Hand-over after visiting a group of after-school technology clubs.

They want a five-servo robot arm that works as a bartender: soft drink is pumped from a jug through a hose, and the arm holds the hose over one glass after another. Pupils bolt it together, program it and crash it. The clubs run the arms and mend them themselves with screwdrivers and spanners. Volume: 300 a year.

- Their jug holds 1.3 L, is 248 mm high and may be filled to its shoulder at 204 mm. Two tumblers, 108 mm high and 77 mm at the rim, stand about 200 mm from the arm's turning axis and 180 mm apart.
- 250 mL poured within 30 s. Flow must stop when commanded.
- While serving, the arm stands loose on a footprint of at most 150 x 150 mm.
- For lessons the hose comes off and the arm is screwed to M4 inserts on a 100 mm square. It must then reach 300 mm from its turning axis, over a half circle, down to the bench, and pick up a 10 mm round stirrer. Payload 50 g.
- The hand stays level without being programmed to.
- They stock two servos, and we must use them: standard size (1.08 N m stalled at 6 V) and micro (0.15 N m). No joint may break when stalled against an obstacle.
- Their teaching console has Arduino shield sockets, a breadboard, a 1 A motor driver and only two servo outputs. Supply is a 6 V, 60 W plug-in adapter. One switch must stop pump and arm.
- Under 1 kg without console, adapter and jug; children carry it.
- Whatever touches the drink is food grade. The rest gets splashed and is wiped with a damp cloth.

We are a small sheet-plastics shop. We have no moulding tools, and our cutter makes no round hole narrower than 0.7 of the sheet's thickness.

**Design reasoning**

**What the brief asks of the joints**

There are two load cases. In normal work the arm holds 50 g at full stretch. In a crash a standard servo stalls at 1.08 N m. I take half of that, 0.54 N m, as the continuous rating. For masses I assume 100 g for the lower arm with its links, 85 g for the forearm and 75 g for wrist and gripper, all still to be weighed.

**1. Both arm motors stay at the shoulder**

A plain chain with a servo at the elbow loads the shoulder with (100 g x 74 mm + 55 g x 148 mm + 85 g x 228 mm + 125 g x 332 mm) x g = 0.75 N m. That is over the rating, and a level hand would need a sixth servo.

Instead, two servos face each other at the shoulder. The left one turns the lower arm (148 mm). The right one turns a 54 mm crank, and a rod parallel to the lower arm moves the forearm (160 mm) by its tail.

- Shoulder: (100 g x 74 mm + 210 g x 148 mm) x g = 0.38 N m.
- Elbow: (85 g x 80 mm + 125 g x 160 mm) x g = 0.26 N m.

Both are within 0.54 N m. The base servo lifts nothing.

**2. Links keep the hand level**

Two more parallelograms with 42 mm short sides run from the turret over a triangle at the elbow to the wrist. They carry the hand's overhang back to the turret, so no motor feels it.

The plates interleave across the arm, with as little as 0.3 mm between them. The drive rod and the upper rod each run in one plane, square to their pins.

With the elbow opened to its limit of 155°, the gripper's axis reaches 352 mm. At 300 mm the claws touch the bench with the lower arm 19° above level and the forearm 47° below it.

**3. 5 mm acrylic for the arm's plates and links**

Plywood soaks up drink. Acrylic wipes clean, weighs 1.2 g/cm³ and suits our cutter.

The drive rod sets the thickness. With the elbow folded to 20°, a stall puts 1.08 / (0.054 x sin 20°) = 58 N into it. An 8 x 5 mm rod buckles at π² x 3000 x 83.3 / 148² = 113 N. In 4 mm sheet the figure falls to 58 N, with nothing in hand.

**4. A ball bearing carries the turret**

At full stretch a stalled elbow can press 1.08 / 0.16 = 6.8 N at the hand, which tilts the turret with 6.8 x 0.352 = 2.4 N m. A 5.9 mm servo spline should not carry that. A 6808 bearing (40 x 52 x 7 mm) does, since 4 x 2.4 / 0.046 = 210 N of thrust is far below its static 3.4 kN, and its bore leaves room for the screws that go down into four columns.

- The base servo hangs shaft down in the turret plate. Its cross horn floats in a nest of the acetal centring disc, 1 mm clear of the bearing disc, so the sheets put no thrust on the servo unless turret plate and C-ring are together 1 mm thinner than drawn; both must be measured.
- The price is backlash: 0.2 mm at 15.8 mm radius is 0.7°, or about 4 mm at 300 mm reach. A tumbler's mouth is 72 mm wide.
- Two 3.5 mm housing rings equal the bearing's width, so the bolts clamp solid plastic.

**5. Standing loose on a small base**

The arm leans forward, so the turning axis sits 20 mm behind the middle of the base plate. Four steel feet, 33 mm square, are glued under the plate's corners. The footprint is 149 x 149 mm, which leaves 1 mm for cutting and gluing.

While loose, the controller keeps the claws within 200 mm, or within 300 mm when they are no more than 30° from straight ahead. I estimate that the centre of mass then stays at least 20 mm inside the feet, payload included. Further out the arm must be screwed down.

Pupils may program past that limit, and a stop lets the arm sag outward. With acrylic feet on 120 x 130 mm the arm would weigh 810 g, and at full stretch to the side, without payload, its centre of mass would lie (100 x 94 + 85 x 248 + 75 x 352) / 810 = 70 mm from the axis, 10 mm outside the feet. The steel feet and the larger corners above them add 150 g. The centre of mass then lies about (100 x 94 + 85 x 248 + 75 x 352) / 960 = 59 mm from the axis, 15 mm inside the feet; 50 g in the claws would shift it to 74 mm, right to their edge, so a loaded arm still needs the limit or the screws.

**6. Wrist and gripper**

One micro servo hangs shaft down and turns the gripper. The other pushes one claw through a link, and gear teeth mirror the motion to the second claw.

Grip at stall is 0.15 x 20.7 / 13.8 = 0.225 N m, shared by two jaws at 33.5 mm: 3.4 N each. At the micro servo's continuous 0.07 N m it is 1.6 N each, against a weight of 0.5 N. One jaw lacks its middle tooth, so a 10 mm rod seats between four crests.

**7. Pouring, and stopping**

A submersible pump feeds a 6 x 4 mm polyurethane hose tied to the wrist. The hose climbs to about 275 mm, and the pump lifts 600 mm. I estimate 11 mL/s.

The outlet can hang below the drink's level in a full jug, so the hose would siphon. A 1.2 mm vent, 14 mm above the jug's shoulder, lets air in when the pump stops. A tenth of the flow returns through it. A shut-off valve would be one more thing to drive and clean.

The claws hang 33 mm lower than the outlet. Pouring with the lower arm at 93° and the forearm 40° below level keeps their tips 7 mm above the rim. While serving, the gripper wears a food-grade bag with an elastic hem, pulled up tight over its mount so that little of those 7 mm is lost. A pack of bags comes in the box; the bag has still to be drawn.

**8. Power past the console**

With everything stalled the current is 3 x 2.5 + 2 x 0.65 + 0.25 + 0.3 = 9.35 A, or 56 W. The console can't pass that on, so a small board, plugged into one shield row and the breadboard, takes the adapter's current through a fuse to five keyed sockets. The console gives the servos only their pulses, and one pin that holds their rail on. Its power switch is thus meant to stop pump and arm together, but the fuse and the transistor that switches the rail aren't in the model yet.

The three large leads hang in loops to the base. The two small ones climb the forearm under a tie, with 450 mm jumpers behind the arm.

**Making**

- Acrylic plates: laser-cut. M3 holes in 5 mm sheet are 3.6 mm and those in the 6 mm C-ring 4.3 mm, just over the cutter's limit. Horn-screw holes in 5 mm sheet and the driven claw's link hole are drilled.
- Housing rings: laser-cut with small bores, then faced and bored.
- Centring disc: milled acetal. Wrist sleeve: turned acetal. Hub spacer: printed PLA. Servo board: FR4.
- Servos: seams and lead grommets sealed with neutral silicone, shafts ringed with food-grade silicone grease. A tube of each comes in the box, and the clubs seal their spares in the same way.
- Bought: servos and horns, bearing, brass standoffs, screws, pump, hose, plugs, adapter, gripper bags, and the feet, laser-cut for us from 5 mm stainless steel.

**Assembly**

1. Glue the feet to the base plate with solvent-free adhesive; solvent crazes cut edges.
2. Build the hub: bearing disc, bearing, centring disc, top standoffs.
3. Hold the turret plate upside down with its servo and horn fitted. Add C-ring, hub, housing rings, retaining ring and bolts, then columns and base.
4. Fit the left side with the lower arm, then the right side with the crank.
5. Add triangle, forearm and drive rod, then wrist with upper rod, then gripper.
6. Plug the servo board into the console and the leads into the board. Push the hose on the pump, sink the pump in the jug, and tie the hose to the wrist.

**Check against the brief**

| Target | Verdict |
|---|---|
| Two tumblers, standing loose | to be tested; margin estimated at 20 mm within the controller's limit, and 15 mm at full stretch without payload |
| 250 mL in 30 s | to be tested; about 23 s estimated |
| Flow stops | to be tested; up to about 6 mL in the hose may still drain |
| Footprint 150 x 150 mm | met, 149 x 149 mm |
| Bench inserts | holes on 100 mm, but 4.2 mm lets an M4 insert stray only 0.1 mm; plate and feet need 4.8 mm |
| Reach 300 mm, half circle | met, 180° of turn |
| 10 mm stirrer, 50 g payload | met on torque; masses to be weighed, grip to be tested |
| Level hand | met by the links, but for the play in their pivots |
| Survives a stall | open: columns and shoulder need the changes below, then to be tested |
| 60 W | 56 W by catalogue; with 4 W in hand, the servos' stall currents must be measured, and limited on the board if higher |
| One stop switch | not shown until the rail's transistor is laid out and tried |
| Under 1 kg | missed: about 960 g estimated for the arm, to be weighed, and 90 g for the pump and the servo board with their plugs, which the brief doesn't exempt. Over 50 g must come off, plus whatever the changes below add; if the clubs agree to count these with jug and console, only 40 g are left for those changes |
| Food grade | met for pump and hose; to be confirmed for the pump's cord, which also lies in the drink; the claws are taught to stay above it and, since a slip can still dip them and the plate behind them, the whole gripper wears a close-fitting food-grade bag while serving |
| Splashes | missed: the servo board is not sealed and must get a cover, the lead couplings and the pump's plugs need sealed sleeves, and the sealing of the servos, the clubs' spares included, has yet to be proved by a splash test |
| Repair by hand tools | met, but slow at the base servo |
| 300 a year | no piece needs a mould; our machine hours are yet to be reckoned |

Weak spots, all but the last still open:

- A base stall bends each column with 18 N x 40 mm. That is about 70 MPa in the brass, and the M3 joints hold only while tight: an end screw loosened by creep of the acrylic would see about 540 MPa. Thicker columns with M4 screws must be worked out.
- The lower arm hangs on one servo's shaft, so that servo's side play shows at the hose. A stalled base bends the shaft with 1.08 x 332 / 352 = 1.0 N m; the arm needs a second bearing there.
- The side plate has only 3.3 mm of web at the levelling link's pivot, to be widened unless a sum clears it.
- Without power the arm sags, and a stop can drop the claws into a glass. Springs have to be designed for the crank, which holds up the forearm, and for the lower arm.
- Two of the base servo's bolt heads lie inside the bearing stack, which must be opened to change that servo.

The servo board's cover has still to be worked out, and the model below doesn't have it. Fifteen wires rise straight out of the board's sockets and two cords leave at its edge; all must pass out of the cover without leading drips in, and without taking the slack that the arm needs. The cover, the splash test and the open points above hold up the arm's release to the clubs.

design.py (build123d, millimetres) builds the pieces and their assembly, and ends with product, the parts list, where each made piece names the folder of its shop programs. Its other words: bodies: what moves as one, the first standing still; joins: how the copies of a body hold; joints: a tree, each at 0 in the pose drawn; loops: pins that close a linkage; couples: gears, screws, belts and cables; cables: drawn only; order: each copy with the way it comes from, and how far; show: about six seconds of the product at work; beside: lies by the product; tube: a soft hose that may be pinched shut; prop: only held or worked on; in_place: wound, tied or threaded where it sits; yearly: how many are made in a year; spec: the ratings, loads, sizes and flows of such a product; drives: what moves each axis; tools: tool points with their payload. Part 1 of 3:

FILE: design.py
"""Five-servo bartender arm of laser-cut acrylic, with its pump, jug, glasses and console."""

from math import acos, atan2, cos, degrees, pi, radians, sin, tan

from build123d import *


# Sheet, holes and play
THICK, MEDIUM, THIN = 5, 4, 3
M2_HOLE, M3_CLOSE, M4_HOLE, HORN_SCREW_HOLE, DRIVER_HOLE, HUB_HOLE = 2.2, 3.2, 4.2, 2.5, 5, 10
M3_HOLE, SPARE_HOLE, C_RING_HOLE = 3.6, 3, 4.3  # just over the smallest that the laser cuts in 5, 4 and 6 sheet
PLAY, CLAW_PLAY, TAB_PLAY, WINDOW_PLAY = 0.3, 0.2, 0.3, 0.4  # the first two are set with the pivots' lock nuts
SLOT_PLAY, TAB_LEAD_IN = 0.15, 0.6  # the slots of wrist and gripper are cut to the sheet as measured

YAW, LOWER_ANGLE, FORE_ANGLE, HAND_ANGLE = 27, 75, -54, -10

# Standard servo MG995; heights from the face of its ears
SERVO_L, SERVO_W, SERVO_BACK, SERVO_TOP, SERVO_OFFSET = 40.5, 20, 29.5, 7.5, 10.25
SERVO_EARS, SERVO_EAR_T, SERVO_HOLES, SERVO_LEAD = 54, 2.5, (49.5, 10), (12.5, 0, -25.5)
SPLINE_D, SPLINE_TEETH, SPLINE_FOOT, SPLINE_TOP = 5.9, 25, 11, 14.5  # the standard 25T servo spline
HORN_FACE, HORN_T, HORN_R, HORN_SCREW_R, HORN_SEAT = 17, 2.5, 18, 13.5, 16
HORN_ROOT_W, HORN_TIP_W, HORN_HUB_D = 9, 4.4, 13

# Micro servo SG90; heights from the face of its ears
MICRO_L, MICRO_W, MICRO_BACK, MICRO_TOP, MICRO_OFFSET = 22.2, 11.8, 18, 4, 5.3
MICRO_EARS, MICRO_EAR_T, MICRO_HOLES, MICRO_LEAD = 32.2, 2, 27.8, (5.8, 0, -14)
MICRO_SPLINE_D, MICRO_SPLINE_TEETH, MICRO_TOWER, MICRO_SPLINE_TOP = 4.8, 21, 8, 10.8
MICRO_HORN_FACE, MICRO_HORN_T, MICRO_HORN_SEAT, MICRO_HORN_PIN, MICRO_HORN_SCREW = 13, 1.4, 11.6, 14, 8

# Base
BASE_SIDE, FOOTPRINT, FOOT_SIDE, BASE_R, BASE_AHEAD = 100, 149, 33, 5, 20
COLUMN_R, STANDOFF_AF, STUD, LONG_STANDOFF, TOP_STANDOFF = 15, 4.8, 6, 30, 20
BEARING_ID, BEARING_OD, BEARING_W = 40, 52, 7  # ball bearing 6808
BEARING_PILOT, BEARING_SEAT, LEAD_IN = 39.98, 52.02, 0.3  # push fits that centre the rings
# Both seats are as high as the bearing: the bolts clamp solid plastic, and each ring is caught between two faces
PILOT_H, HOUSING_T, FLANGE_T, HUB_BORE, COUNTERBORE = BEARING_W, BEARING_W / 2, 1.3, 20, 6.5
DISC_D, RING_OD, RING_LIP_D, RING_BOLT_R, C_GAP = 43, 70, 48, 30, 23
BASE_TOP = THICK + THIN
COLUMN_TOP = BASE_TOP + 2 * LONG_STANDOFF + TOP_STANDOFF
# The base servo's horn floats in its nest, clear of the bearing disc by more than the sheets of the stack stray
HORN_FLOAT, NEST_PLAY = 1, 0.1
NEST_RUN_ON = 0.2  # more room at the horn's tips, since its nylon swells in damp air
C_RING_T = HORN_FACE + HORN_FLOAT - BEARING_W - THICK
BEARING_Z = COLUMN_TOP + MEDIUM
DECK_Z = BEARING_Z + BEARING_W + C_RING_T
DECK_TOP = DECK_Z + THICK

# Turret; the side plate's places are measured from the shoulder axis
DECK_D, SIDE_GAP, SIDE_TAB, TAB_SCREWS, TAB_SCREW_Z, NUT_DEPTH = 80, 60, 36.5, 17.5, 3.8, 3
SHOULDER_AHEAD, SHOULDER_RISE, SERVO_SLANT = 20, 46.5, 35
TIE_HOLES = [(4, -27), (-55.5, -31.5)]

# Linkage: the drive parallelogram is LOWER_ARM x CRANK, the levelling ones LOWER_ARM and FOREARM x LEVEL_ARM
LOWER_ARM, FOREARM, CRANK, LEVEL_ARM, LEVEL_ANGLE = 148, 160, 54, 42, 35
HUB_R, ARM_GAP, ROD_W, EYE_R = 17.5, 10, 8, 6
LOWER_STRUTS = [(50, 0), (100, 0)]
FORE_STRUTS = [(32, 7), (134.5, 2.5)]
HUB_SPACER_D, HUB_SPIGOT = 12, 4
SLEEVE_D, COLLAR_D, SLEEVE_PLAY, SLEEVE_CHAMFER, FORK_ROOM = 7, 10, 0.2, 0.4, 0.6  # the wrist's pivot

# Across the arm, from the middle of the turret: the face of each plate that looks to the arm's right
SIDE_OUT = SIDE_GAP / 2 + THICK
CRANK_Y = HORN_FACE - SIDE_OUT
LOWER_LEFT_Y = SIDE_OUT - HORN_FACE - THICK
LOWER_RIGHT_Y = LOWER_LEFT_Y - ARM_GAP - THICK
FORE_RIGHT_Y, FORE_LEFT_Y = LOWER_RIGHT_Y - THICK - PLAY, LOWER_LEFT_Y - THICK - PLAY
DRIVE_ROD_Y = FORE_RIGHT_Y - THICK - PLAY  # the rod runs inside the crank, square to its pins, not askew
BRACKET_RIGHT_Y = FORE_RIGHT_Y - THICK - FORK_ROOM
UPPER_ROD_Y = LOWER_LEFT_Y  # the sleeve at the wrist keeps this rod square to its pins too
TRIANGLE_Y = BRACKET_LEFT_Y = UPPER_ROD_Y + THICK + PLAY
LEVEL_LINK_Y = TRIANGLE_Y + THICK + PLAY
WRIST_GAP = BRACKET_LEFT_Y - BRACKET_RIGHT_Y - THICK
WRIST_Y = BRACKET_LEFT_Y - WRIST_GAP / 2
COLLAR_L, COLLAR_AT = ARM_GAP - SLEEVE_PLAY, FORK_ROOM + THICK + SLEEVE_PLAY / 2  # from the sleeve's right end

# Wrist, from its pivot
BRACKET_R, BRACKET_NOSE, WRIST_TABS, WRIST_TAB, WRIST_PLATE_TOP, WRIST_AXIS = 8.5, (55, -2.5), (15, 45), 9.5, -2.2, 31

# Gripper, from the middle between the claws' pivots
CLAW_SPAN, CLAW_LENGTH, CLAW_W, CLAW_BOW, JAW_PITCH, JAW_DEPTH = 15.5, 38, 8, 1, 3, 1.2
MODULE, TEETH, SHIFT, BACKLASH, PRESSURE_ANGLE = 1.25, 12, 0.2, 0.1, 20
LEVER, LEVER_ANGLE, GRIP_LINK = 21, 156, 16
GRIP_W, GRIP_TOP, GRIP_BOTTOM, GRIP_SERVO_Z, GRIP_POST_Z, GRIP_SLOT_Z, GRIP_POSTS = 36, 35.5, -10, 16, 26.5, 31.5, 25.6
GRIP_GAP, MOUNT_L, MOUNT_TAB = 15, 62, 12.5
MOUNT_W = GRIP_GAP  # as wide as the standoffs are long, so that both plates lie flat on them

# On the table: where each stands, and its sizes
GLASSES, GLASS_H, GLASS_RIM, GLASS_FOOT, GLASS_WALL, GLASS_BASE, POURED = [(92, -172), (-90, -180)], 108, 77, 65, 2.5, 9, (81, 91)
JUG_AT, JUG_FLATS, JUG_WALL, JUG_BASE, JUG_SHOULDER, JUG_NECK, JUG_H, JUG_FILL = (219, 15), 88, 3, 8, 204, 74, 248, 95
PUMP_SIZE, PUMP_OUTLET, PUMP_CORD, CUP_D, CUP_H = (32, 28, 42), (16, 0, 18), (0, -8, 42), 24, 4
PUMP_AT = (JUG_WALL + CUP_H + (PUMP_SIZE[0] - JUG_FLATS) / 2, 0)
HOSE_D, HOSE_BORE, HOSE_SQUEEZE, HOSE_LEVEL = 6, 4, 0.3, JUG_BASE + PUMP_OUTLET[2]
HOSE_IN_JUG, HOSE_BENDS = [(PUMP_AT[0] + PUMP_OUTLET[0], 0, HOSE_LEVEL), (34, 0, HOSE_LEVEL), (35, -6, 100), (13, -14, 195), (20, -20, 246)], (28, 150, 80)
VENT_D, VENT_Z = 1.2, JUG_SHOULDER + 14  # siphon break in the hose, above the fullest level
CONSOLE_AT, CONSOLE_L, CONSOLE_W, CONSOLE_SEAM, CONSOLE_H = (2, 175), 140, 115, 18, 33
WELL_SIZE, WELL_Y, BOARD_T, BREADBOARD, PIN_PITCH = (105, 65), -19.5, 1.6, (46, 35, 8.5), 2.54
CONSOLE_LAMPS = [(-41, 22), (-33.5, 22), (-26, 22), (-34, -56), (-23.5, -56), (-13, -56), (-2.5, -56)]
HEADER_Y, HEADER_PINS, PIN, PIN_L, PIN_TAIL, PIN_SPACER, PIN_GRIP = 9.5 * PIN_PITCH, 10, 0.64, 6, 3, 2.5, 0.03  # Arduino R3 shield rows
DC_JACK, DC_BARREL, MOTOR_PORT, MOTOR_NOSE, MOTOR_PLUG = (35, 10), (5.5, 9), (-55, 12), (7.5, 6, 7), (8.5, 11, 9)
PLUG_L, PLUG_W, PLUG_T, CORE_D, CORD_D, TIE_W, TIE_T = 14, 7.8, 2.5, 1.3, 1.8, 2.5, 1
ADAPTER_AT, ADAPTER_SIZE, DC_PLUG_L, CORD_RELIEF = (277, 200), (90, 50, 35), 28, 10
PUMP_PLUG_AT, SOCKET_D, SOCKET_L, TERMINAL_W, TERMINAL_L = (155, 150), 11, 32, 14, 27
FORE_TIE_AT, FORE_TIE_SPAN = 97, (-5.2, 18.3)
HOSE_AT = BRACKET_NOSE[0] + BRACKET_R + BRACKET_NOSE[1] + HOSE_D / 2
# The hose's end, from its tie: ahead, to the left, up. It bows ahead, round all that the gripper sweeps
HOSE_END, HOSE_STUB = [(0, 0, -3), (2, -4, -14), (7, -15, -27), (7, -27, -39), (-1, -36, -51)], 6

# Servo board, from its middle between the two pin rows; it stands in the console's well
SERVO_BOARD, SERVO_BOARD_R, SERVO_BOARD_X, ROW_GAP = (74, 28), 2, 5, 7 * PIN_PITCH
SOCKET_PITCH, INLET_X, OUTLET_AT, OUTLET_PITCH, PIN_HOLE, WIRE_HOLE = 8, 32, (34, 10.5), 4.8, 1, 1.6
XH_PITCH, XH_SOCKET, XH_OFFSET, XH_WALL, XH_FLOOR, XH_MATED, XH_HOLE = 2.5, (9.9, 5.75, 7), 0.5, 0.85, 2, 9.8, 0.95  # JST XH, three-way
XT_PITCH, XT_BODY, XT_NOSE, XT_GRIP, XT_HOLE, XT_LUGS = 5, (10, 5, 13), (8.4, 3.6, 6), 9, 1.9, (11, 10)  # XT30
SERVO_SOCKETS = [((k - 2) * SOCKET_PITCH, 0) for k in range(5)]

# Fasteners: head diameter and height of ISO 7045 and tapping screws, flats and height of ISO 4032, height of ISO 10511
HEADS = {2: (4, 1.6), 2.2: (4.2, 1.8), 3: (5.6, 2.4), 4: (8, 3.1)}
NUTS = {2: (4, 1.6), 3: (5.5, 2.4), 4: (7, 3.2)}
LOCK_NUTS = {3: 4, 4: 5}
WASHER_T = 0.8

ON_FLOOR = (Align.CENTER, Align.CENTER, Align.MIN)
HANGING = (Align.CENTER, Align.CENTER, Align.MAX)


def polar(radius, angle):
    return Vector(radius * cos(radians(angle)), radius * sin(radians(angle)))


def bearing_of(way):
    return degrees(atan2(way.Y, way.X))


def meeting(a, to_a, b, to_b):
    """The point at those distances from a and b, on the left of the line from a to b."""
    span = (b - a).length
    return a + polar(to_a, bearing_of(b - a) + degrees(acos((to_a**2 + span**2 - to_b**2) / (2 * to_a * span))))


def corners(sketch, *places):
    """The sketch's corners that lie nearest to these places."""
    return [sketch.vertices().sort_by_distance(Vector(place))[0] for place in places]


LEVEL_FRONT, LEVEL_REAR = polar(LEVEL_ARM, LEVEL_ANGLE), polar(LEVEL_ARM, 180 - LEVEL_ANGLE)
LEVER_PIN = polar(LEVER, LEVER_ANGLE)


# ---------------------------------------------------------------- shapes that several plates share


def servo_window():
    """Window, rib slits and bolt holes for a standard servo, about its shaft."""
    length, slit = SERVO_L + WINDOW_PLAY, 1.8
    with BuildSketch(mode=Mode.PRIVATE) as window:
        with Locations((-SERVO_OFFSET, 0)):
            Rectangle(length, SERVO_W + WINDOW_PLAY)
            SlotOverall(SERVO_EARS, slit)
        fillet(corners(window, *[(i * length / 2 - SERVO_OFFSET, j * slit / 2) for i in (-1, 1) for j in (-1, 1)]), 3)
        with Locations((-SERVO_OFFSET, 0)), GridLocations(*SERVO_HOLES, 2, 2):
            Circle(M4_HOLE / 2)
    return window.sketch


def micro_window():
    """Window for a micro servo, with open slots for its screws, about the middle of its case."""
    with BuildSketch(mode=Mode.PRIVATE) as window:
        Rectangle(MICRO_L + WINDOW_PLAY, MICRO_W + WINDOW_PLAY)
        SlotCenterToCenter(MICRO_HOLES, M2_HOLE)
    return window.sketch


def horn_holes(diameter=HORN_SCREW_HOLE):
    """Pilot hole and four screw holes for a cross horn."""
    with BuildSketch(mode=Mode.PRIVATE) as holes:
        Circle(HUB_HOLE / 2)
        with PolarLocations(HORN_SCREW_R, 4):
            Circle(diameter / 2)
    return holes.sketch


def horn_cross(play=0.0, run_on=0.0):
    """Outline of the cross horn, grown by play, with its arms longer by run_on."""
    tip, root = HORN_TIP_W / 2 + play, HORN_ROOT_W / 2 + play
    reach = HORN_R - HORN_TIP_W / 2 + run_on
    with BuildSketch(mode=Mode.PRIVATE) as cross:
        Circle(HORN_HUB_D / 2 + play)
        with PolarLocations(0, 4):
            Polygon((0, -root), (reach, -tip), (reach, tip), (0, root), align=None)
        with PolarLocations(reach, 4):
            Circle(tip)
    return cross.sketch


# ---------------------------------------------------------------- base


def make_base_plate():
    edge, notch = BASE_SIDE / 2, FOOTPRINT / 2 - FOOT_SIDE
    with BuildPart() as plate:
        with BuildSketch() as outline:
            with Locations((0, -BASE_AHEAD)):
                Rectangle(BASE_SIDE, BASE_SIDE)
                with GridLocations(FOOTPRINT - FOOT_SIDE, FOOTPRINT - FOOT_SIDE, 2, 2):
                    RectangleRounded(FOOT_SIDE, FOOT_SIDE, BASE_R)
            fillet(corners(outline, *[(i * x, j * y - BASE_AHEAD) for x, y in ((edge, notch), (notch, edge)) for i in (-1, 1) for j in (-1, 1)]), BASE_R - 1)
            with Locations((0, -BASE_AHEAD)), GridLocations(BASE_SIDE, BASE_SIDE, 2, 2):
                Circle(M4_HOLE / 2, mode=Mode.SUBTRACT)
            with PolarLocations(COLUMN_R, 4, 45):
                Circle(M3_HOLE / 2, mode=Mode.SUBTRACT)
            # A driver reaches the horn's centre screw through the middle one of these
            Circle(HUB_HOLE / 2, mode=Mode.SUBTRACT)
            with PolarLocations(HORN_SCREW_R, 4):
                Circle(DRIVER_HOLE / 2, mode=Mode.SUBTRACT)
        extrude(amount=THIN)
    return plate.part


def make_foot():
    """Steel, about its hole for the bench screw; +x and +y point out to the footprint's corner."""
    outward = (FOOTPRINT - FOOT_SIDE - BASE_SIDE) / 2
    with BuildPart() as foot:
        with BuildSketch():
            with Locations((outward, outward)):
                RectangleRounded(FOOT_SIDE, FOOT_SIDE, BASE_R)
            Circle(M4_HOLE / 2, mode=Mode.SUBTRACT)
        extrude(amount=THICK)
    return foot.part


def make_bearing_disc():
    """Stands on the columns, and carries the inner ring. Its holes for horn screws stay empty, so that the horn floats."""
    with BuildPart() as disc:
        with BuildSketch():
            Circle(DISC_D / 2)
            add(horn_holes(SPARE_HOLE), mode=Mode.SUBTRACT)
            with PolarLocations(COLUMN_R, 4, 45):
                Circle(M3_HOLE / 2, mode=Mode.SUBTRACT)
        extrude(amount=MEDIUM)
    return disc.part


def make_centring_disc():
    # Pilots the inner ring of the 6808, and keeps it on the bearing disc with its flange.
    # The flanks of its nest centre the horn on the bearing's axis, and take the torque but no thrust
    height = PILOT_H + FLANGE_T
    with BuildPart() as disc:
        Cylinder(BEARING_PILOT / 2, PILOT_H, align=ON_FLOOR)
        chamfer(disc.edges().group_by(Axis.Z)[0], LEAD_IN)
        with Locations((0, 0, PILOT_H)):
            Cylinder(DISC_D / 2, FLANGE_T, align=ON_FLOOR)
        with BuildSketch():
            Circle(HUB_BORE / 2)
            add(horn_cross(NEST_PLAY, NEST_RUN_ON))
        extrude(amount=height, mode=Mode.SUBTRACT)
        chamfer(disc.faces().sort_by(Axis.Z)[-1].inner_wires()[0].edges(), LEAD_IN)
        with Locations((0, 0, height)), PolarLocations(COLUMN_R, 4, 45):
            CounterBoreHole(M3_HOLE / 2, COUNTERBORE / 2, height - THIN)
    return disc.part


def stack_ring(bore, thickness):
    with BuildPart() as ring:
        with BuildSketch():
            Circle(RING_OD / 2)
            Circle(bore / 2, mode=Mode.SUBTRACT)
            with PolarLocations(RING_BOLT_R, 4, 45):
                Circle(M3_HOLE / 2, mode=Mode.SUBTRACT)
        extrude(amount=thickness)
    return ring.part


def make_retaining_ring():
    return stack_ring(RING_LIP_D, THIN)


def make_housing_ring():
    """Seat for the outer ring of the 6808. The stack's bolts bed on two of these."""
    with BuildPart() as ring:
        add(stack_ring(BEARING_SEAT, HOUSING_T))
        chamfer(ring.edges().group_by(Axis.Z)[-1].sort_by(SortBy.RADIUS)[-2], LEAD_IN)
    return ring.part


def make_c_ring():
    """Bears on the outer ring; its gap clears the base servo's tail."""
    width, middle = (RING_OD - RING_LIP_D) / 2, (RING_OD + RING_LIP_D) / 4
    end = degrees(acos(-(C_GAP + width) / 2 / middle)) - 90
    with BuildPart() as ring:
        with BuildSketch():
            with BuildLine(mode=Mode.PRIVATE):
                spine = CenterArc((0, 0), middle, end - 180, 360 - 2 * end)
            SlotArc(spine, width)
            with PolarLocations(RING_BOLT_R, 4, 45):
                Circle(C_RING_HOLE / 2, mode=Mode.SUBTRACT)
        extrude(amount=C_RING_T)
    return ring.part


# ---------------------------------------------------------------- turret


def make_turret_plate():
    flats, height = NUTS[3]
    with BuildPart() as plate:
        with BuildSketch():
            Circle(DECK_D / 2)
            Rectangle(DECK_D, 2 * SIDE_OUT, mode=Mode.INTERSECT)
            with GridLocations(0, SIDE_GAP + 2 * THICK, 1, 2):
                Rectangle(SIDE_TAB + TAB_PLAY, 2 * THICK, mode=Mode.SUBTRACT)
            # T-slots for the side plates' screws and nuts
            with GridLocations(TAB_SCREWS, SIDE_GAP, 2, 2):
                Rectangle(M3_CLOSE, 17, mode=Mode.SUBTRACT)
            with GridLocations(TAB_SCREWS, SIDE_GAP - 2 * NUT_DEPTH - height - TAB_PLAY, 2, 2):
                Rectangle(flats + TAB_PLAY, height + TAB_PLAY, mode=Mode.SUBTRACT)
            add(servo_window(), mode=Mode.SUBTRACT)
            with PolarLocations(RING_BOLT_R, 4, 45):
                Circle(M3_HOLE / 2, mode=Mode.SUBTRACT)
        extrude(amount=THICK)
    return plate.part


def make_side_plate():
    top, back, nose, heel, heel_top, toe, foot = 32.5, -43, 27, -61, -19.5, 3.5, -SHOULDER_RISE
    with BuildPart() as plate:
        with BuildSketch() as outline:
            with BuildLine():
                Polyline((toe, foot), (heel, foot), (heel, heel_top), (back, heel_top), (back, top), (-1, top))
                RadiusArc((-1, top), (nose, 3), 28)
                RadiusArc((nose, 3), (toe, foot), 57)
            make_face()
            fillet(corners(outline, (back, top)), 16)
            fillet(corners(outline, (heel, foot), (heel, heel_top)), 10)
            fillet(corners(outline, (back, heel_top)), 7)
            with Locations((-SHOULDER_AHEAD, foot)):
                Rectangle(SIDE_TAB, 2 * THICK)
            with Locations((-SHOULDER_AHEAD, foot - THICK + TAB_SCREW_Z)), GridLocations(TAB_SCREWS, 0, 2, 1):
                Circle(M3_HOLE / 2, mode=Mode.SUBTRACT)
            add(servo_window(), rotation=SERVO_SLANT, mode=Mode.SUBTRACT)
            with Locations(*TIE_HOLES):
                Circle(M3_HOLE / 2, mode=Mode.SUBTRACT)
            with Locations(LEVEL_REAR):
                Circle(M4_HOLE / 2, mode=Mode.SUBTRACT)
        extrude(amount=THICK)
    return plate.part


# ---------------------------------------------------------------- arm


def make_lower_arm_plate():
    tip_r, front_r, back_r = 10, 670, 600
    hub, tip = Vector(0, 0), Vector(LOWER_ARM, 0)
    front, back = meeting(hub, front_r - HUB_R, tip, front_r - tip_r), meeting(hub, back_r + HUB_R, tip, back_r + tip_r)
    a, b = hub + (hub - front).normalized() * HUB_R, tip + (tip - front).normalized() * tip_r
    c, d = tip + (back - tip).normalized() * tip_r, hub + (back - hub).normalized() * HUB_R
    with BuildPart() as plate:
        with BuildSketch():
            with BuildLine():
                RadiusArc(a, b, -front_r)
                ThreePointArc(b, (LOWER_ARM + tip_r, 0), c)
                RadiusArc(c, d, back_r)
                ThreePointArc(d, (-HUB_R, 0), a)
            make_face()
            add(horn_holes(), mode=Mode.SUBTRACT)
            with Locations(*LOWER_STRUTS):
                Circle(M3_HOLE / 2, mode=Mode.SUBTRACT)
            with Locations(tip):
                Circle(M4_HOLE / 2, mode=Mode.SUBTRACT)
        extrude(amount=THICK)
    return plate.part


def make_crank():
    tip_r, root_r = 5, 8.5
    neck = polar(HUB_R, 25)
    with BuildPart() as crank:
        with BuildSketch() as outline:
            Circle(HUB_R)
            Polygon((0, -root_r), (CRANK, -tip_r), (CRANK, tip_r), (0, root_r), align=None)
            with Locations((CRANK, 0)):
                Circle(tip_r)
            fillet(corners(outline, neck, (neck.X, -neck.Y)), 15)
            add(horn_holes(), mode=Mode.SUBTRACT)
            with Locations((CRANK, 0)):
                Circle(M4_HOLE / 2, mode=Mode.SUBTRACT)
        extrude(amount=THICK)
    return crank.part


def straight_rod(length):
    with BuildPart() as rod:
        with BuildSketch() as outline:
            Rectangle(length, ROD_W, align=(Align.MIN, Align.CENTER))
            with Locations((0, 0), (length, 0)):
                Circle(EYE_R)
                Circle(M4_HOLE / 2, mode=Mode.SUBTRACT)
            fillet(corners(outline, *[(x, side * ROD_W / 2) for x in (EYE_R, length - EYE_R) for side in (-1, 1)]), EYE_R)
        extrude(amount=THICK)
    return rod.part


def make_drive_rod():
    return straight_rod(LOWER_ARM)


def make_upper_rod():
    return straight_rod(FOREARM)


def make_levelling_link():
    width, bow, knee, eye_r = 12, 9, 13, 7
    with BuildPart() as link:
        with BuildSketch():
            with BuildLine(mode=Mode.PRIVATE):
                spine = FilletPolyline((0, 0), (knee, bow), (LOWER_ARM - knee, bow), (LOWER_ARM, 0), radius=20)
            SlotArc(Wire(spine.edges()), width)
            with Locations((0, 0), (LOWER_ARM, 0)):
                Circle(eye_r)
                Circle(M4_HOLE / 2, mode=Mode.SUBTRACT)
        extrude(amount=THICK)
    return link.part


def make_triangle():
    lobe_r, side_out, top_out, side_in, top_in = 9, 5, 7.5, 3, 1.5
    out, top = polar(side_out, LEVEL_ANGLE - 90), LEVEL_FRONT.Y + top_out
    apex, lintel = side_in / cos(radians(LEVEL_ANGLE)), LEVEL_FRONT.Y - top_in
    half = (lintel - apex) / tan(radians(LEVEL_ANGLE))
    right = [out, LEVEL_FRONT + out, Vector(LEVEL_FRONT.X, top)]
    with BuildPart() as triangle:
        with BuildSketch():
            Polygon(*right, *[(-p.X, p.Y) for p in right[::-1]], align=None)
            with BuildSketch(mode=Mode.SUBTRACT) as window:
                Polygon((0, apex), (half, lintel), (-half, lintel), align=None)
                fillet(corners(window, (half, lintel), (-half, lintel)), 2.5)
            with Locations((0, 0), LEVEL_FRONT, LEVEL_REAR):
                Circle(lobe_r)
                Circle(M4_HOLE / 2, mode=Mode.SUBTRACT)
        extrude(amount=THICK)
    return triangle.part


def make_forearm_plate():
    elbow_r, wrist_r, crest = 10, 9, (-5, 20)
    tail, wrist = Vector(-CRANK, 0), Vector(FOREARM, 0)
    tail_top, tail_under = tail + polar(EYE_R, 100), tail + polar(EYE_R, -80)
    wrist_top, wrist_under = wrist + polar(wrist_r, 85), wrist + polar(wrist_r, -95)
    with BuildPart() as plate:
        with BuildSketch() as outline:
            with BuildLine():
                ThreePointArc(tail_top, (-27, 12), crest)
                ThreePointArc(crest, (79, 16.5), wrist_top)
                ThreePointArc(wrist_top, (FOREARM + wrist_r, 0), wrist_under)
                ThreePointArc(wrist_under, (80, -5), (0, -7.5))
                Line((0, -7.5), (0, -9))
                ThreePointArc((0, -9), (-34, -4), tail_under)
                ThreePointArc(tail_under, (-CRANK - EYE_R, 0), tail_top)
            make_face()
            Circle(elbow_r)
            fillet(corners(outline, crest), 30)
            fillet(corners(outline, polar(elbow_r, -45), polar(elbow_r, -130)), 15)
            with Locations(tail, (0, 0)):
                Circle(M4_HOLE / 2, mode=Mode.SUBTRACT)
            # Runs on the wrist's sleeve instead of the bare bolt
            with Locations(wrist):
                Circle((SLEEVE_D + SLEEVE_PLAY) / 2, mode=Mode.SUBTRACT)
            with Locations(*FORE_STRUTS):
                Circle(M3_HOLE / 2, mode=Mode.SUBTRACT)
        extrude(amount=THICK)
    return plate.part


def make_wrist_sleeve():
    # The wrist's bolt clamps both brackets on its ends, and the forearm turns on it. Its collar is caught between the
    # forearm's plates, so the standoffs set the end play, whatever the sheet measures
    with BuildPart() as sleeve:
        Cylinder(SLEEVE_D / 2, WRIST_GAP, align=ON_FLOOR)
        chamfer(sleeve.edges().filter_by(GeomType.CIRCLE), SLEEVE_CHAMFER)
        with Locations((0, 0, COLLAR_AT)):
            Cylinder(COLLAR_D / 2, COLLAR_L, align=ON_FLOOR)
        Hole(M4_HOLE / 2)
    return sleeve.part


def make_hub_spacer():
    # Stands between the hubs of the lower arm's plates
    with BuildPart() as spacer:
        Cylinder(HUB_SPACER_D / 2, ARM_GAP, align=ON_FLOOR)
        Cylinder((HUB_HOLE - PLAY) / 2, ARM_GAP + HUB_SPIGOT, align=ON_FLOOR)
        chamfer(spacer.edges().group_by(Axis.Z)[-1] + spacer.edges().group_by(Axis.Z)[0], 0.4)
        Hole(3)
    return spacer.part


# ---------------------------------------------------------------- wrist and gripper


def make_wrist_bracket():
    lobe_r, nose = 8, Vector(BRACKET_NOSE)
    nose_r, rear, front = BRACKET_R + nose.Y, LEVEL_FRONT.X - lobe_r, LEVEL_FRONT.X + lobe_r
    inner = [(front, 7.5), (rear, 14.5)]
    with BuildPart() as bracket:
        with BuildSketch() as outline:
            Polygon((0, -BRACKET_R), (nose.X, -BRACKET_R), nose + polar(nose_r, 75), inner[0], (front, LEVEL_FRONT.Y), (rear, LEVEL_FRONT.Y), inner[1], polar(BRACKET_R, 102), align=None)
            fillet(corners(outline, *inner), 7)
            for centre, radius in (((0, 0), BRACKET_R), (LEVEL_FRONT, lobe_r), (nose, nose_r)):
                with Locations(centre):
                    Circle(radius)
                    Circle(M4_HOLE / 2, mode=Mode.SUBTRACT)
            with Locations(*[(x, WRIST_PLATE_TOP - MEDIUM / 2) for x in WRIST_TABS]):
                Rectangle(WRIST_TAB + SLOT_PLAY, MEDIUM + SLOT_PLAY, mode=Mode.SUBTRACT)
        extrude(amount=THICK)
    return bracket.part


def make_wrist_plate():
    # Its shoulders set the brackets apart
    first, last = WRIST_TABS
    middle, web = WRIST_AXIS - MICRO_OFFSET, 2
    with BuildPart() as plate:
        with BuildSketch():
            with Locations(((first + last) / 2, 0)):
                Rectangle(last - first + WRIST_TAB, WRIST_GAP)
            with Locations((first, 0), (last, 0)):
                RectangleRounded(WRIST_TAB, WRIST_GAP + 2 * THICK, TAB_LEAD_IN)
            # A lobe round the servo's rear screw, which passes between the forearm's plates
            with Locations((middle - MICRO_HOLES / 2, 0)):
                Circle(M2_HOLE / 2 + web)
            with Locations((middle, 0)):
                add(micro_window(), mode=Mode.SUBTRACT)
        extrude(amount=MEDIUM)
    return plate.part


def make_gripper_mount():
    with BuildPart() as mount:
        with BuildSketch():
            SlotOverall(MOUNT_L, MOUNT_W)
            RectangleRounded(MOUNT_TAB, MOUNT_W + 2 * THIN + 1, TAB_LEAD_IN)
            Circle(DRIVER_HOLE / 2, mode=Mode.SUBTRACT)
            with GridLocations(2 * MICRO_HORN_SCREW, 0, 2, 1):
                Circle(HORN_SCREW_HOLE / 2, mode=Mode.SUBTRACT)
            # Holes and windows for tying a lead down
            with Locations((0, 3)), GridLocations(35, 0, 2, 1):
                Circle(HORN_SCREW_HOLE / 2, mode=Mode.SUBTRACT)
            with GridLocations(49, 0, 2, 1):
                Rectangle(4, 8, mode=Mode.SUBTRACT)
        extrude(amount=THIN)
    return mount.part


def gripper_head():
    """The slot for the mount's tab and the holes for the standoffs, alike in both gripper plates."""
    with BuildSketch(mode=Mode.PRIVATE) as head:
        with Locations((0, GRIP_SLOT_Z)):
            SlotCenterToCenter(MOUNT_TAB - TAB_LEAD_IN, THIN + SLOT_PLAY)
        with Locations((0, GRIP_POST_Z)), GridLocations(GRIP_POSTS, 0, 2, 1):
            Circle(M3_CLOSE / 2)
    return head.sketch


def make_gripper_front():
    half, centre = GRIP_W / 2, GRIP_BOTTOM + GRIP_W / 2
    with BuildPart() as plate:
        with BuildSketch() as outline:
            with BuildLine():
                Polyline((half, centre), (half, GRIP_TOP), (-half, GRIP_TOP), (-half, centre))
                ThreePointArc((-half, centre), (0, GRIP_BOTTOM), (half, centre))
            make_face()
            fillet(outline.vertices().group_by(Axis.Y)[-1], 4)
            add(gripper_head(), mode=Mode.SUBTRACT)
            with Locations((0, GRIP_SERVO_Z)):
                add(micro_window(), mode=Mode.SUBTRACT)
            with GridLocations(CLAW_SPAN, 0, 2, 1):
                Circle(M4_HOLE / 2, mode=Mode.SUBTRACT)
        extrude(amount=THIN)
    return plate.part


def make_gripper_back():
    with BuildPart() as plate:
        with BuildSketch() as outline:
            with Locations((0, GRIP_TOP)):
                Rectangle(GRIP_W, 13, align=(Align.CENTER, Align.MAX))
            fillet(outline.vertices().group_by(Axis.Y)[-1], 4)
            add(gripper_head(), mode=Mode.SUBTRACT)
        extrude(amount=THIN)
    return plate.part


def claw_outline(first_tooth, crests):
    """Finger, serrated jaw and five involute teeth, about the pivot; +x points to the other claw. Crests are counted in half pitches from the tip."""
    pitch_r, slope = MODULE * TEETH / 2, radians(PRESSURE_ANGLE)
    base_r, root_r, tip_r = pitch_r * cos(slope), pitch_r - MODULE * (1.25 - SHIFT), pitch_r + MODULE * (0.92 + SHIFT)
    thickness = MODULE * (pi / 2 + 2 * SHIFT * tan(slope)) - BACKLASH

    def flank(radius, side):
        roll = acos(base_r / radius)
        return polar(radius, side * degrees(thickness / 2 / pitch_r + tan(slope) - slope - tan(roll) + roll))

    with BuildSketch(mode=Mode.PRIVATE) as tooth:
        with BuildLine():
            Polyline(flank(base_r, 1), (0, 0), flank(base_r, -1))
            for side in (-1, 1):
                ThreePointArc(*[flank(radius, side) for radius in (base_r, CLAW_SPAN / 2, tip_r)])
            Line(flank(tip_r, -1), flank(tip_r, 1))
        make_face()
    face, inner, outer = (CLAW_SPAN - CLAW_PLAY) / 2, CLAW_W / 2, -CLAW_W / 2
    jaw = [(face + (JAW_DEPTH if k in crests else -JAW_DEPTH) / 2, k * JAW_PITCH / 2 - CLAW_LENGTH) for k in range(7)]
    knuckle, tip = (outer - CLAW_BOW, -23), (inner - CLAW_BOW, -CLAW_LENGTH)
    with BuildSketch(mode=Mode.PRIVATE) as claw:
        with BuildLine():
            Polyline(tip, *jaw, (inner - CLAW_BOW, jaw[-1][1]), (inner, 0), (outer, 0), (outer, -8), knuckle)
            RadiusArc(knuckle, tip, -20)
        make_face()
        Circle(root_r)
        fillet(corners(claw, (inner - CLAW_BOW, jaw[-1][1])), 1.5)
        with PolarLocations(0, 5, first_tooth, 5 * 360 / TEETH):
            add(tooth.sketch)
    return claw.sketch


def make_driven_claw():
    eye_r = 3.75
    under, over = LEVER_PIN + polar(eye_r, 225), LEVER_PIN + polar(eye_r, 40)
    with BuildPart() as claw:
        with BuildSketch() as outline:
            add(claw_outline(-360 / TEETH, (0, 2, 4, 6)))
            with BuildLine():
                ThreePointArc(under, (-13, -2), (-CLAW_W / 2, -8))
                Polyline((-CLAW_W / 2, -8), (0, 0), (-3, 4.5))
                ThreePointArc((-3, 4.5), (-10, 4.5), over)
                ThreePointArc(over, LEVER_PIN + polar(eye_r, 135), under)
            make_face()
            fillet(corners(outline, (-CLAW_W / 2, -8)), 6)
            Circle(M4_HOLE / 2, mode=Mode.SUBTRACT)
            with Locations(LEVER_PIN):
                Circle(M3_CLOSE / 2, mode=Mode.SUBTRACT)
        extrude(amount=THICK)
    return claw.part


def make_idle_claw():
    # The jaw's middle tooth is left out: the notch faces the other jaw's middle groove, and a round rod seats between four crests
    with BuildPart() as claw:
        with BuildSketch():
            add(claw_outline(-180 / TEETH, (1, 5)))
            Circle(M4_HOLE / 2, mode=Mode.SUBTRACT)
        extrude(amount=THICK)
    return claw.part


def make_gripper_link():
    with BuildPart() as link:
        with BuildSketch():
            SlotCenterPoint((GRIP_LINK / 2, 0), (GRIP_LINK, 0), 8)
            Circle(M3_CLOSE / 2, mode=Mode.SUBTRACT)
            with Locations((GRIP_LINK, 0)):
                Circle(HORN_SCREW_HOLE / 2, mode=Mode.SUBTRACT)
        extrude(amount=THIN)
    return link.part


# ---------------------------------------------------------------- servo board


def make_servo_board():
    # Brings the adapter's current to the five servos past the console, which gives only their pulses
    with BuildPart() as board:
        with BuildSketch():
            with Locations((SERVO_BOARD_X, 0)):
                RectangleRounded(*SERVO_BOARD, SERVO_BOARD_R)
            with GridLocations(PIN_PITCH, ROW_GAP, HEADER_PINS, 2):
                Circle(PIN_HOLE / 2, mode=Mode.SUBTRACT)
            with Locations(*SERVO_SOCKETS), GridLocations(0, XH_PITCH, 1, 3):
                Circle(XH_HOLE / 2, mode=Mode.SUBTRACT)
            with Locations((INLET_X, 0)), GridLocations(XT_PITCH, 0, 2, 1):
                Circle(XT_HOLE / 2, mode=Mode.SUBTRACT)
            with Locations((INLET_X, -XT_LUGS[1])), GridLocations(XT_LUGS[0], 0, 2, 1):
                Circle(PIN_HOLE / 2, mode=Mode.SUBTRACT)
            with Locations(OUTLET_AT), GridLocations(OUTLET_PITCH, 0, 2, 1):
                Circle(WIRE_HOLE / 2, mode=Mode.SUBTRACT)
        extrude(amount=BOARD_T)
    return board.part


# ---------------------------------------------------------------- bought: servos, horns, bearing, fasteners


def serration(diameter, teeth):
    with BuildSketch(mode=Mode.PRIVATE) as star:
        Polygon(*[polar(diameter / 2 - 0.25 * (k % 2), k * 180 / teeth) for k in range(2 * teeth)], align=None)
    return star.sketch


def make_servo_case():
    middle, tail = -SERVO_OFFSET, -SERVO_OFFSET - SERVO_L / 2
    with BuildPart() as case:
        with BuildSketch(Plane.XY.offset(-SERVO_BACK)), Locations((middle, 0)):
            RectangleRounded(SERVO_L, SERVO_W, 1.2)
        extrude(amount=SERVO_BACK + SERVO_TOP)
        chamfer(case.edges().group_by(Axis.Z)[0] + case.edges().group_by(Axis.Z)[-1], 0.6)
        # Seams of the bottom and gear covers
        with BuildSketch(Plane.XY.offset(-23), Plane.XY.offset(-5)), Locations((middle, 0)):
            Rectangle(SERVO_L + 1, SERVO_W + 1)
            RectangleRounded(SERVO_L - 0.5, SERVO_W - 0.5, 1, mode=Mode.SUBTRACT)
        extrude(amount=0.3, mode=Mode.SUBTRACT)
        # Ears with open holes, and their ribs
        with BuildSketch(), Locations((middle, 0)):
            RectangleRounded(SERVO_EARS, SERVO_W - 1.5, 1.5)
            with GridLocations(*SERVO_HOLES, 2, 2):
                Circle(2.15, mode=Mode.SUBTRACT)
            with GridLocations(SERVO_EARS, SERVO_HOLES[1], 2, 2):
                Rectangle(3, 2.4, mode=Mode.SUBTRACT)
        extrude(amount=-SERVO_EAR_T)
        with BuildSketch(Plane.XZ), Locations((middle, 0)):
            Trapezoid(SERVO_EARS - 2, 2.5, 24, align=(Align.CENTER, Align.MIN))
        extrude(amount=0.6, both=True)
        # Stepped boss of the output, label recess, grommet and cover screws
        with Locations((0, 0, SERVO_TOP - 1)):
            for diameter, height in ((18.5, 2), (13.5, 2.8), (10.5, 3.6)):
                Cylinder(diameter / 2, height, align=ON_FLOOR)
        with Locations((tail + 8, 0, SERVO_TOP)):
            Box(11, 16, 0.6, mode=Mode.SUBTRACT)
        with Locations(SERVO_LEAD):
            Box(4, 6.5, 3.5, align=(Align.MAX, Align.CENTER, Align.CENTER))
        with Locations((middle, 0, -SERVO_BACK)), GridLocations(SERVO_L - 6, SERVO_W - 6, 2, 2):
            Cylinder(1.9, 2, mode=Mode.SUBTRACT)
            Box(2.4, 0.5, 3.4, mode=Mode.SUBTRACT)
            Box(0.5, 2.4, 3.4, mode=Mode.SUBTRACT)
        with Locations((0, 0, 2)):
            Cylinder(3.05, SPLINE_TOP, align=ON_FLOOR, mode=Mode.SUBTRACT)
    return case.part


def make_servo_output():
    with BuildPart() as shaft:
        with Locations((0, 0, 2.05)):
            Cylinder(3, SPLINE_FOOT - 2.25, align=ON_FLOOR)
        with BuildSketch(Plane.XY.offset(SPLINE_TOP)):
            add(serration(SPLINE_D, SPLINE_TEETH))
        extrude(amount=SPLINE_FOOT - SPLINE_TOP - 0.5)
        with Locations((0, 0, SPLINE_TOP)):
            Hole(1.5, 7)
    return shaft.part


def make_cross_horn():
    with BuildPart() as horn:
        with BuildSketch(Plane.XY.offset(HORN_FACE)):
            add(horn_cross())
            for radius in (HORN_SCREW_R - 6, HORN_SCREW_R - 3, HORN_SCREW_R, HORN_SCREW_R + 2.8):
                with PolarLocations(radius, 4):
                    Circle(0.8, mode=Mode.SUBTRACT)
        extrude(amount=-HORN_T)
        with Locations((0, 0, SPLINE_FOOT)):
            Cylinder(4.6, HORN_FACE + 1.5 - SPLINE_FOOT, align=ON_FLOOR)
        with BuildSketch(Plane.XY.offset(SPLINE_TOP)):
            add(serration(SPLINE_D, SPLINE_TEETH))
        extrude(amount=SPLINE_FOOT - SPLINE_TOP, mode=Mode.SUBTRACT)
        with Locations((0, 0, HORN_FACE + 1.5)):
            CounterBoreHole(M3_CLOSE / 2, 3.2, HORN_FACE + 1.5 - HORN_SEAT)
    return horn.part


def make_micro_case():
    with BuildPart() as case:
        with BuildSketch(Plane.XY.offset(-MICRO_BACK)), Locations((-MICRO_OFFSET, 0)):
            RectangleRounded(MICRO_L, MICRO_W, 0.6)
        extrude(amount=MICRO_BACK + MICRO_TOP)
        with BuildSketch(Plane.XY.offset(-12), Plane.XY.offset(-3.5)), Locations((-MICRO_OFFSET, 0)):
            Rectangle(MICRO_L + 1, MICRO_W + 1)
            RectangleRounded(MICRO_L - 0.4, MICRO_W - 0.4, 0.5, mode=Mode.SUBTRACT)
        extrude(amount=0.25, mode=Mode.SUBTRACT)
        with BuildSketch(), Locations((-MICRO_OFFSET, 0)):
            RectangleRounded(MICRO_EARS, MICRO_W, 0.6)
            with GridLocations(MICRO_HOLES, 0, 2, 1):
                Circle(M2_HOLE / 2, mode=Mode.SUBTRACT)
            with GridLocations(MICRO_EARS, 0, 2, 1):
                Rectangle(4, 1.1, mode=Mode.SUBTRACT)
        extrude(amount=-MICRO_EAR_T)
        # Towers over the output gear and the idler
        with BuildSketch(Plane.XY.offset(MICRO_TOP)):
            Circle(5.7)
            SlotCenterPoint((-3, 0), (-6, 0), 5.5)
        extrude(amount=MICRO_TOWER - MICRO_TOP)
        with Locations((0, 0, 1)):
            Cylinder(2.5, MICRO_TOWER, align=ON_FLOOR, mode=Mode.SUBTRACT)
    return case.part


def make_micro_output():
    with BuildPart() as shaft:
        with Locations((0, 0, 1.05)):
            Cylinder(2.45, MICRO_TOWER - 1, align=ON_FLOOR)
        with BuildSketch(Plane.XY.offset(MICRO_SPLINE_TOP)):
            add(serration(MICRO_SPLINE_D, MICRO_SPLINE_TEETH))
        extrude(amount=MICRO_TOWER - MICRO_SPLINE_TOP)
        with Locations((0, 0, MICRO_SPLINE_TOP)):
            Hole(1, 6)
    return shaft.part


def micro_horn(arms):
    """One hole in each arm is opened for a tapping screw, which the nylon grips and locks."""
    hub_foot = MICRO_TOWER + 0.3
    with BuildPart() as horn:
        with BuildSketch(Plane.XY.offset(MICRO_HORN_FACE)):
            with PolarLocations(0, arms):
                Polygon((0, -2.8), (MICRO_HORN_PIN, -2.1), (MICRO_HORN_PIN, 2.1), (0, 2.8), align=None)
            with PolarLocations(MICRO_HORN_PIN, arms):
                Circle(2.1)
            for radius in range(6, MICRO_HORN_PIN + 1, 2):
                with PolarLocations(radius, arms):
                    Circle(0.75 if radius == (MICRO_HORN_PIN, MICRO_HORN_SCREW)[arms - 1] else 0.45, mode=Mode.SUBTRACT)
        extrude(amount=-MICRO_HORN_T)
        with Locations((0, 0, hub_foot)):
            Cylinder(3.5, MICRO_HORN_FACE - hub_foot, align=ON_FLOOR)
        with BuildSketch(Plane.XY.offset(MICRO_SPLINE_TOP)):
            add(serration(MICRO_SPLINE_D, MICRO_SPLINE_TEETH))
        extrude(amount=hub_foot - MICRO_SPLINE_TOP, mode=Mode.SUBTRACT)
        with Locations((0, 0, MICRO_HORN_FACE)):
            CounterBoreHole(M2_HOLE / 2, 2.2, MICRO_HORN_FACE - MICRO_HORN_SEAT)
    return horn.part


def make_single_horn():
    return micro_horn(1)


def make_double_horn():
    return micro_horn(2)


def make_bearing_inner():
    with BuildPart() as ring:
        Cylinder(DISC_D / 2 + 0.3, BEARING_W, align=ON_FLOOR)
        Hole(BEARING_ID / 2)
        chamfer(ring.edges().filter_by(GeomType.CIRCLE).sort_by(SortBy.RADIUS)[:2], 0.3)
    return ring.part


def make_bearing_outer():
    with BuildPart() as ring:
        Cylinder(BEARING_OD / 2, BEARING_W, align=ON_FLOOR)
        chamfer(ring.edges().filter_by(GeomType.CIRCLE), 0.3)
        with Locations((0, 0, 0), (0, 0, BEARING_W)):
            Cylinder(RING_LIP_D / 2 + 0.3, 0.6, mode=Mode.SUBTRACT)
        Hole(DISC_D / 2 + 0.35)
    return ring.part


def make_screw(d, length):
    """Pan head with a cross recess; the 2.2 size is a pointed tapping screw."""
    head_d, head_h = HEADS[d]
    tip_r, tip_h = (0.2, 0.8 * d) if d == 2.2 else (0.38 * d, 0.12 * d)
    with BuildPart() as screw:
        with BuildSketch(Plane.XZ):
            with BuildLine():
                Polyline((0.3 * head_d, head_h), (0, head_h), (0, -length), (tip_r, -length), (d / 2, tip_h - length), (d / 2, 0), (head_d / 2, 0), (head_d / 2, 0.45 * head_h))
                TangentArc((head_d / 2, 0.45 * head_h), (0.3 * head_d, head_h), tangent=(0, 1))
            make_face()
        revolve(axis=Axis.Z)
        with Locations((0, 0, head_h)), PolarLocations(0, 2, 0, 180):
            Box(0.52 * head_d, 0.13 * head_d, 0.6 * head_h, align=HANGING, mode=Mode.SUBTRACT)
    return screw.part


def make_nut(d, locking=False):
    flats, height = NUTS[d]
    across = flats / cos(pi / 6)
    with BuildPart() as nut:
        Cylinder(across / 2 + 0.01, height, align=ON_FLOOR)
        chamfer(nut.edges().filter_by(GeomType.CIRCLE), (across - flats) / 2)
        with BuildSketch():
            RegularPolygon(across / 2, 6)
        extrude(amount=height, mode=Mode.INTERSECT)
        if locking:
            with Locations((0, 0, height)):
                Cone(0.47 * flats, 0.4 * flats, LOCK_NUTS[d] - height, align=ON_FLOOR)
        Hole(d / 2)
    return nut.part


def make_washer():
    with BuildPart() as washer:
        Cylinder(4.5, WASHER_T, align=ON_FLOOR)
        Hole(2.15)
    return washer.part


def make_standoff(length, stud=False):
    """M3 hexagon standoff: tapped through, or tapped at its foot with a stud on top."""
    with BuildPart() as standoff:
        with BuildSketch():
            RegularPolygon(STANDOFF_AF / 2, 6, major_radius=False)
        extrude(amount=length)
        if stud:
            Cylinder(1.5, length + STUD, align=ON_FLOOR)
        Cylinder(1.5, STUD + 2 if stud else length, align=ON_FLOOR, mode=Mode.SUBTRACT)
    return standoff.part


# ---------------------------------------------------------------- bought: plugs, ties, pump, glassware, console


def make_coupling():
    """A servo's three-pin plug at 2.54 pitch, mated with its extension's; the two chamfers are its key."""
    with BuildPart() as coupling:
        Box(PLUG_W, PLUG_T, PLUG_L, align=ON_FLOOR)
        chamfer(coupling.edges().filter_by(Axis.Z).group_by(Axis.Y)[0], 0.7)
        with Locations((0, PLUG_T / 2, PLUG_L / 2)), GridLocations(PIN_PITCH, 0, 3, 1):
            Box(1.4, 0.6, 3, mode=Mode.SUBTRACT)
        mirror(about=Plane.XY)
    return coupling.part


def make_pin_row():
    """Stands with its spacer on the socket that it is plugged into."""
    with BuildPart() as row:
        Box(HEADER_PINS * PIN_PITCH, PIN_PITCH, PIN_SPACER, align=ON_FLOOR)
        with Locations((0, 0, -PIN_L)), GridLocations(PIN_PITCH, 0, HEADER_PINS, 1):
            Box(PIN, PIN, PIN_L + PIN_SPACER + PIN_TAIL, align=ON_FLOOR)
    return row.part


def xh_section(play=0.0):
    """The XH plug with the two ribs that key it, less play."""
    length, width, _ = XH_SOCKET
    with BuildSketch(mode=Mode.PRIVATE) as section:
        with Locations((0, -XH_OFFSET)):
            Rectangle(length - 2 * XH_WALL - play, width - 2 * XH_WALL - play)
        with Locations((0, (width - XH_WALL) / 2 - XH_OFFSET - play)), GridLocations(2 * XH_PITCH, 0, 2, 1):
            Rectangle(1.5 - play, XH_WALL)
    return section.sketch


def make_servo_socket():
    with BuildPart() as socket:
        with Locations((0, -XH_OFFSET)):
            Box(*XH_SOCKET, align=ON_FLOOR)
        with BuildSketch(Plane.XY.offset(XH_FLOOR)):
            add(xh_section())
        extrude(amount=XH_SOCKET[2], mode=Mode.SUBTRACT)
        with Locations((0, 0, -PIN_TAIL)), GridLocations(XH_PITCH, 0, 3, 1):
            Box(PIN, PIN, PIN_TAIL + XH_SOCKET[2] - 1, align=ON_FLOOR)
    return socket.part


def make_plug():
    """In the place that it has in its socket."""
    with BuildPart() as plug:
        with BuildSketch(Plane.XY.offset(XH_FLOOR)):
            add(xh_section(0.15))
        extrude(amount=XH_MATED - XH_FLOOR)
        with Locations((0, -XH_OFFSET, XH_MATED)):
            Box(XH_SOCKET[0], XH_SOCKET[1] - 2 * XH_WALL, 1, align=HANGING)
        with GridLocations(XH_PITCH, 0, 3, 1):
            Box(PIN - PIN_GRIP, PIN - PIN_GRIP, XH_SOCKET[2], align=ON_FLOOR, mode=Mode.SUBTRACT)
    return plug.part


def keyed_nose(width, height):
    """Section of a plug that goes in one way only: two of its corners are cut off."""
    with BuildSketch(mode=Mode.PRIVATE) as nose:
        Rectangle(width, height)
        chamfer(nose.vertices().group_by(Axis.X)[0], height / 4)
    return nose.sketch

def make_power_socket():
    """Lies on the board, with its mouth toward -y."""
    width, height, length = XT_BODY
    with BuildPart() as socket:
        with Locations((0, -1.5)):
            Box(width, length - 1.5, height, align=(Align.CENTER, Align.MAX, Align.MIN))
        with Locations((0, -XT_LUGS[1])):
            Box(XT_LUGS[0] + 2, 3, 1.5, align=ON_FLOOR)
            with GridLocations(XT_LUGS[0], 0, 2, 1):
                Cylinder(0.4, PIN_TAIL, align=HANGING)
        with Locations((0, 0, height / 2)), GridLocations(XT_PITCH, 0, 2, 1):
            Box(1.6, 4, 1.6, align=(Align.CENTER, Align.MAX, Align.CENTER))
            Cylinder(0.8, height / 2 + PIN_TAIL, align=HANGING)
        with BuildSketch(Plane((0, -length, height / 2), (1, 0, 0), (0, -1, 0))):
            add(keyed_nose(XT_NOSE[0] - PIN_GRIP, XT_NOSE[1] - PIN_GRIP))
        extrude(amount=-XT_NOSE[2] - 0.5, mode=Mode.SUBTRACT)
    return socket.part


def cord_plug(nose, body):
    """A keyed nose toward -z, on a body with grooves for the fingers."""
    with BuildPart() as plug:
        Box(*body, align=ON_FLOOR)
        with Locations(*[(side * body[0] / 2, 0, body[2] * k / 4) for side in (-1, 1) for k in (1, 2, 3)]):
            Box(0.8, body[1], 1, mode=Mode.SUBTRACT)
        with BuildSketch():
            add(keyed_nose(*nose[:2]))
        extrude(amount=-nose[2])
    return plug.part


def make_power_plug():
    return cord_plug(XT_NOSE, (XT_BODY[0], XT_BODY[1] - 0.2, XT_GRIP))


def make_motor_plug():
    with BuildPart() as plug:
        add(cord_plug(MOTOR_NOSE, MOTOR_PLUG))
        with Locations(Plane((0, MOTOR_PLUG[1] / 2, MOTOR_PLUG[2] / 2), (1, 0, 0), (0, 1, 0))), GridLocations(3.8, 0, 2, 1):
            Hole(1.3, 1.5)
    return plug.part


def tie_band(length, width, radius):
    """A cable tie drawn up round length x width, with its head at +x."""
    with BuildPart() as tie:
        with BuildSketch():
            RectangleRounded(length + 2 * TIE_T, width + 2 * TIE_T, radius + TIE_T)
            RectangleRounded(length, width, radius, mode=Mode.SUBTRACT)
        extrude(amount=TIE_W / 2, both=True)
        with Locations((length / 2 + TIE_T / 2, 0)):
            Box(4, 4.5, 4.5, align=(Align.MIN, Align.CENTER, Align.CENTER))
    return tie.part


def make_lead_tie():
    return tie_band(FORE_TIE_SPAN[1] - FORE_TIE_SPAN[0], THICK, 0.1)


def make_hose_tie():
    """Runs through the nose of the left bracket, and bites into the hose."""
    return tie_band(HOSE_AT + HOSE_D / 2 - BRACKET_NOSE[0] - 1.7, HOSE_D - HOSE_SQUEEZE, 0.5)


def pump_body():
    """With the suction cup that holds it to the jug's wall."""
    with BuildPart() as body:
        Box(*PUMP_SIZE, align=ON_FLOOR)
        fillet(body.edges().filter_by(Axis.Y), 4)
        with Locations(Plane((-PUMP_SIZE[0] / 2, 0, PUMP_SIZE[2] / 2), z_dir=(-1, 0, 0))):
            Cone(CUP_D / 4, CUP_D / 2, CUP_H - 1, align=ON_FLOOR)
            with Locations((0, 0, CUP_H)):
                Cylinder(CUP_D / 2, 1, align=HANGING)
    return body.part


def make_pump():
    width, depth, height = PUMP_SIZE
    with BuildPart() as pump:
        add(pump_body())
        # Outlet with a barb, over which the hose is stretched
        with Locations(Plane(PUMP_OUTLET, z_dir=(1, 0, 0))):
            Cylinder(HOSE_BORE / 2 + 0.1, 4, align=ON_FLOOR)
            with Locations((0, 0, 4)):
                Cone(HOSE_BORE / 2 + 0.3, HOSE_BORE / 2 - 0.1, 4, align=ON_FLOOR)
            Cylinder(HOSE_BORE / 2 - 0.5, 8, align=ON_FLOOR, mode=Mode.SUBTRACT)
        # Inlet grille, the seam of its cover, and the recess for the rating plate
        with Locations(Plane.XZ.offset(depth / 2)), Locations((0, PUMP_OUTLET[2])), GridLocations(3.5, 0, 5, 1):
            Box(1.6, 16, 3, mode=Mode.SUBTRACT)
        with BuildSketch(Plane.XZ.offset(depth / 2 - 1.5)), Locations((0, height / 2)):
            Rectangle(width + 1, height + 1)
            RectangleRounded(width - 0.6, height - 0.6, 3.7, mode=Mode.SUBTRACT)
        extrude(amount=0.4, mode=Mode.SUBTRACT)
        with Locations((0, depth / 2, height / 2)):
            Box(20, 0.6, 18, mode=Mode.SUBTRACT)
    return pump.part


def hose_in_jug():
    with BuildLine(mode=Mode.PRIVATE) as hose:
        FilletPolyline(*HOSE_IN_JUG, radius=HOSE_BENDS)
    return hose.wire()


def hose_along(path, start, heading):
    with BuildPart() as hose:
        with BuildSketch(Plane(start, z_dir=heading)):
            Circle(HOSE_D / 2)
            Circle(HOSE_BORE / 2, mode=Mode.SUBTRACT)
        sweep(path=path)
    return hose.part


def make_hose_in_jug():
    """While the pump runs, a tenth of its flow returns through the vent; when it stops, air enters there, and the hose drains both ways."""
    low, high = (Vector(point) for point in HOSE_IN_JUG[-2:])
    vent = low + (high - low) * (VENT_Z - low.Z) / (high.Z - low.Z)
    with BuildPart() as hose:
        add(hose_along(hose_in_jug(), HOSE_IN_JUG[0], (1, 0, 0)))
        with Locations(Plane(vent, z_dir=(-vent.X, -vent.Y, 0))):
            Cylinder(VENT_D / 2, HOSE_D, align=ON_FLOOR, mode=Mode.SUBTRACT)
    return hose.part


def make_hose_end():
    """Its curl is set in hot water, and stays."""
    with BuildLine(mode=Mode.PRIVATE) as spine:
        Line((0, 0, HOSE_STUB), HOSE_END[0])
        Spline(*HOSE_END, tangents=[(0, 0, -1), (-2, -1.5, -3)])
    return hose_along(spine.wire(), (0, 0, HOSE_STUB), (0, 0, -1))


def glass_radius(z, wall=0):
    return (GLASS_FOOT + (GLASS_RIM - GLASS_FOOT) * z / GLASS_H) / 2 - wall


def glass_room(level):
    with BuildPart() as room:
        with Locations((0, 0, GLASS_BASE)):
            Cone(glass_radius(GLASS_BASE, GLASS_WALL), glass_radius(level, GLASS_WALL), level - GLASS_BASE, align=ON_FLOOR)
    return room.part


def make_glass():
    with BuildPart() as glass:
        Cone(GLASS_FOOT / 2, GLASS_RIM / 2, GLASS_H, align=ON_FLOOR)
        fillet(glass.edges().group_by(Axis.Z)[0], 3)
        add(glass_room(GLASS_H), mode=Mode.SUBTRACT)
        fillet(glass.edges().group_by(Axis.Z)[-1], 1)
        # A ring of oval dimples under the rim, and one of small ones round the foot
        for z, ball, count in ((84, 45, 8), (6, 3, 20)):
            with Locations((0, 0, z)), PolarLocations(glass_radius(z) + ball - 0.9, count, 180 / count):
                Sphere(ball, mode=Mode.SUBTRACT)
    return glass.part


def jug_body(wall, floor, top):
    """Eight-sided body; above the shoulder it narrows into the round neck."""
    flats, neck = JUG_FLATS / 2 - wall, JUG_NECK / 2 - wall
    with BuildPart() as body:
        with BuildSketch(Plane.XY.offset(floor)) as section:
            RegularPolygon(flats, 8, major_radius=False, rotation=22.5)
            fillet(section.vertices(), 12 - wall)
        extrude(amount=top - floor)
        if top > JUG_SHOULDER:
            with BuildSketch(Plane.XZ):
                Polygon((0, 0), (flats + 5, 0), (flats + 5, JUG_SHOULDER - 4), (neck, JUG_SHOULDER + 16), (neck, JUG_H - 10), (neck + 2, JUG_H), (0, JUG_H), align=None)
            revolve(axis=Axis.Z, mode=Mode.INTERSECT)
    return body.part
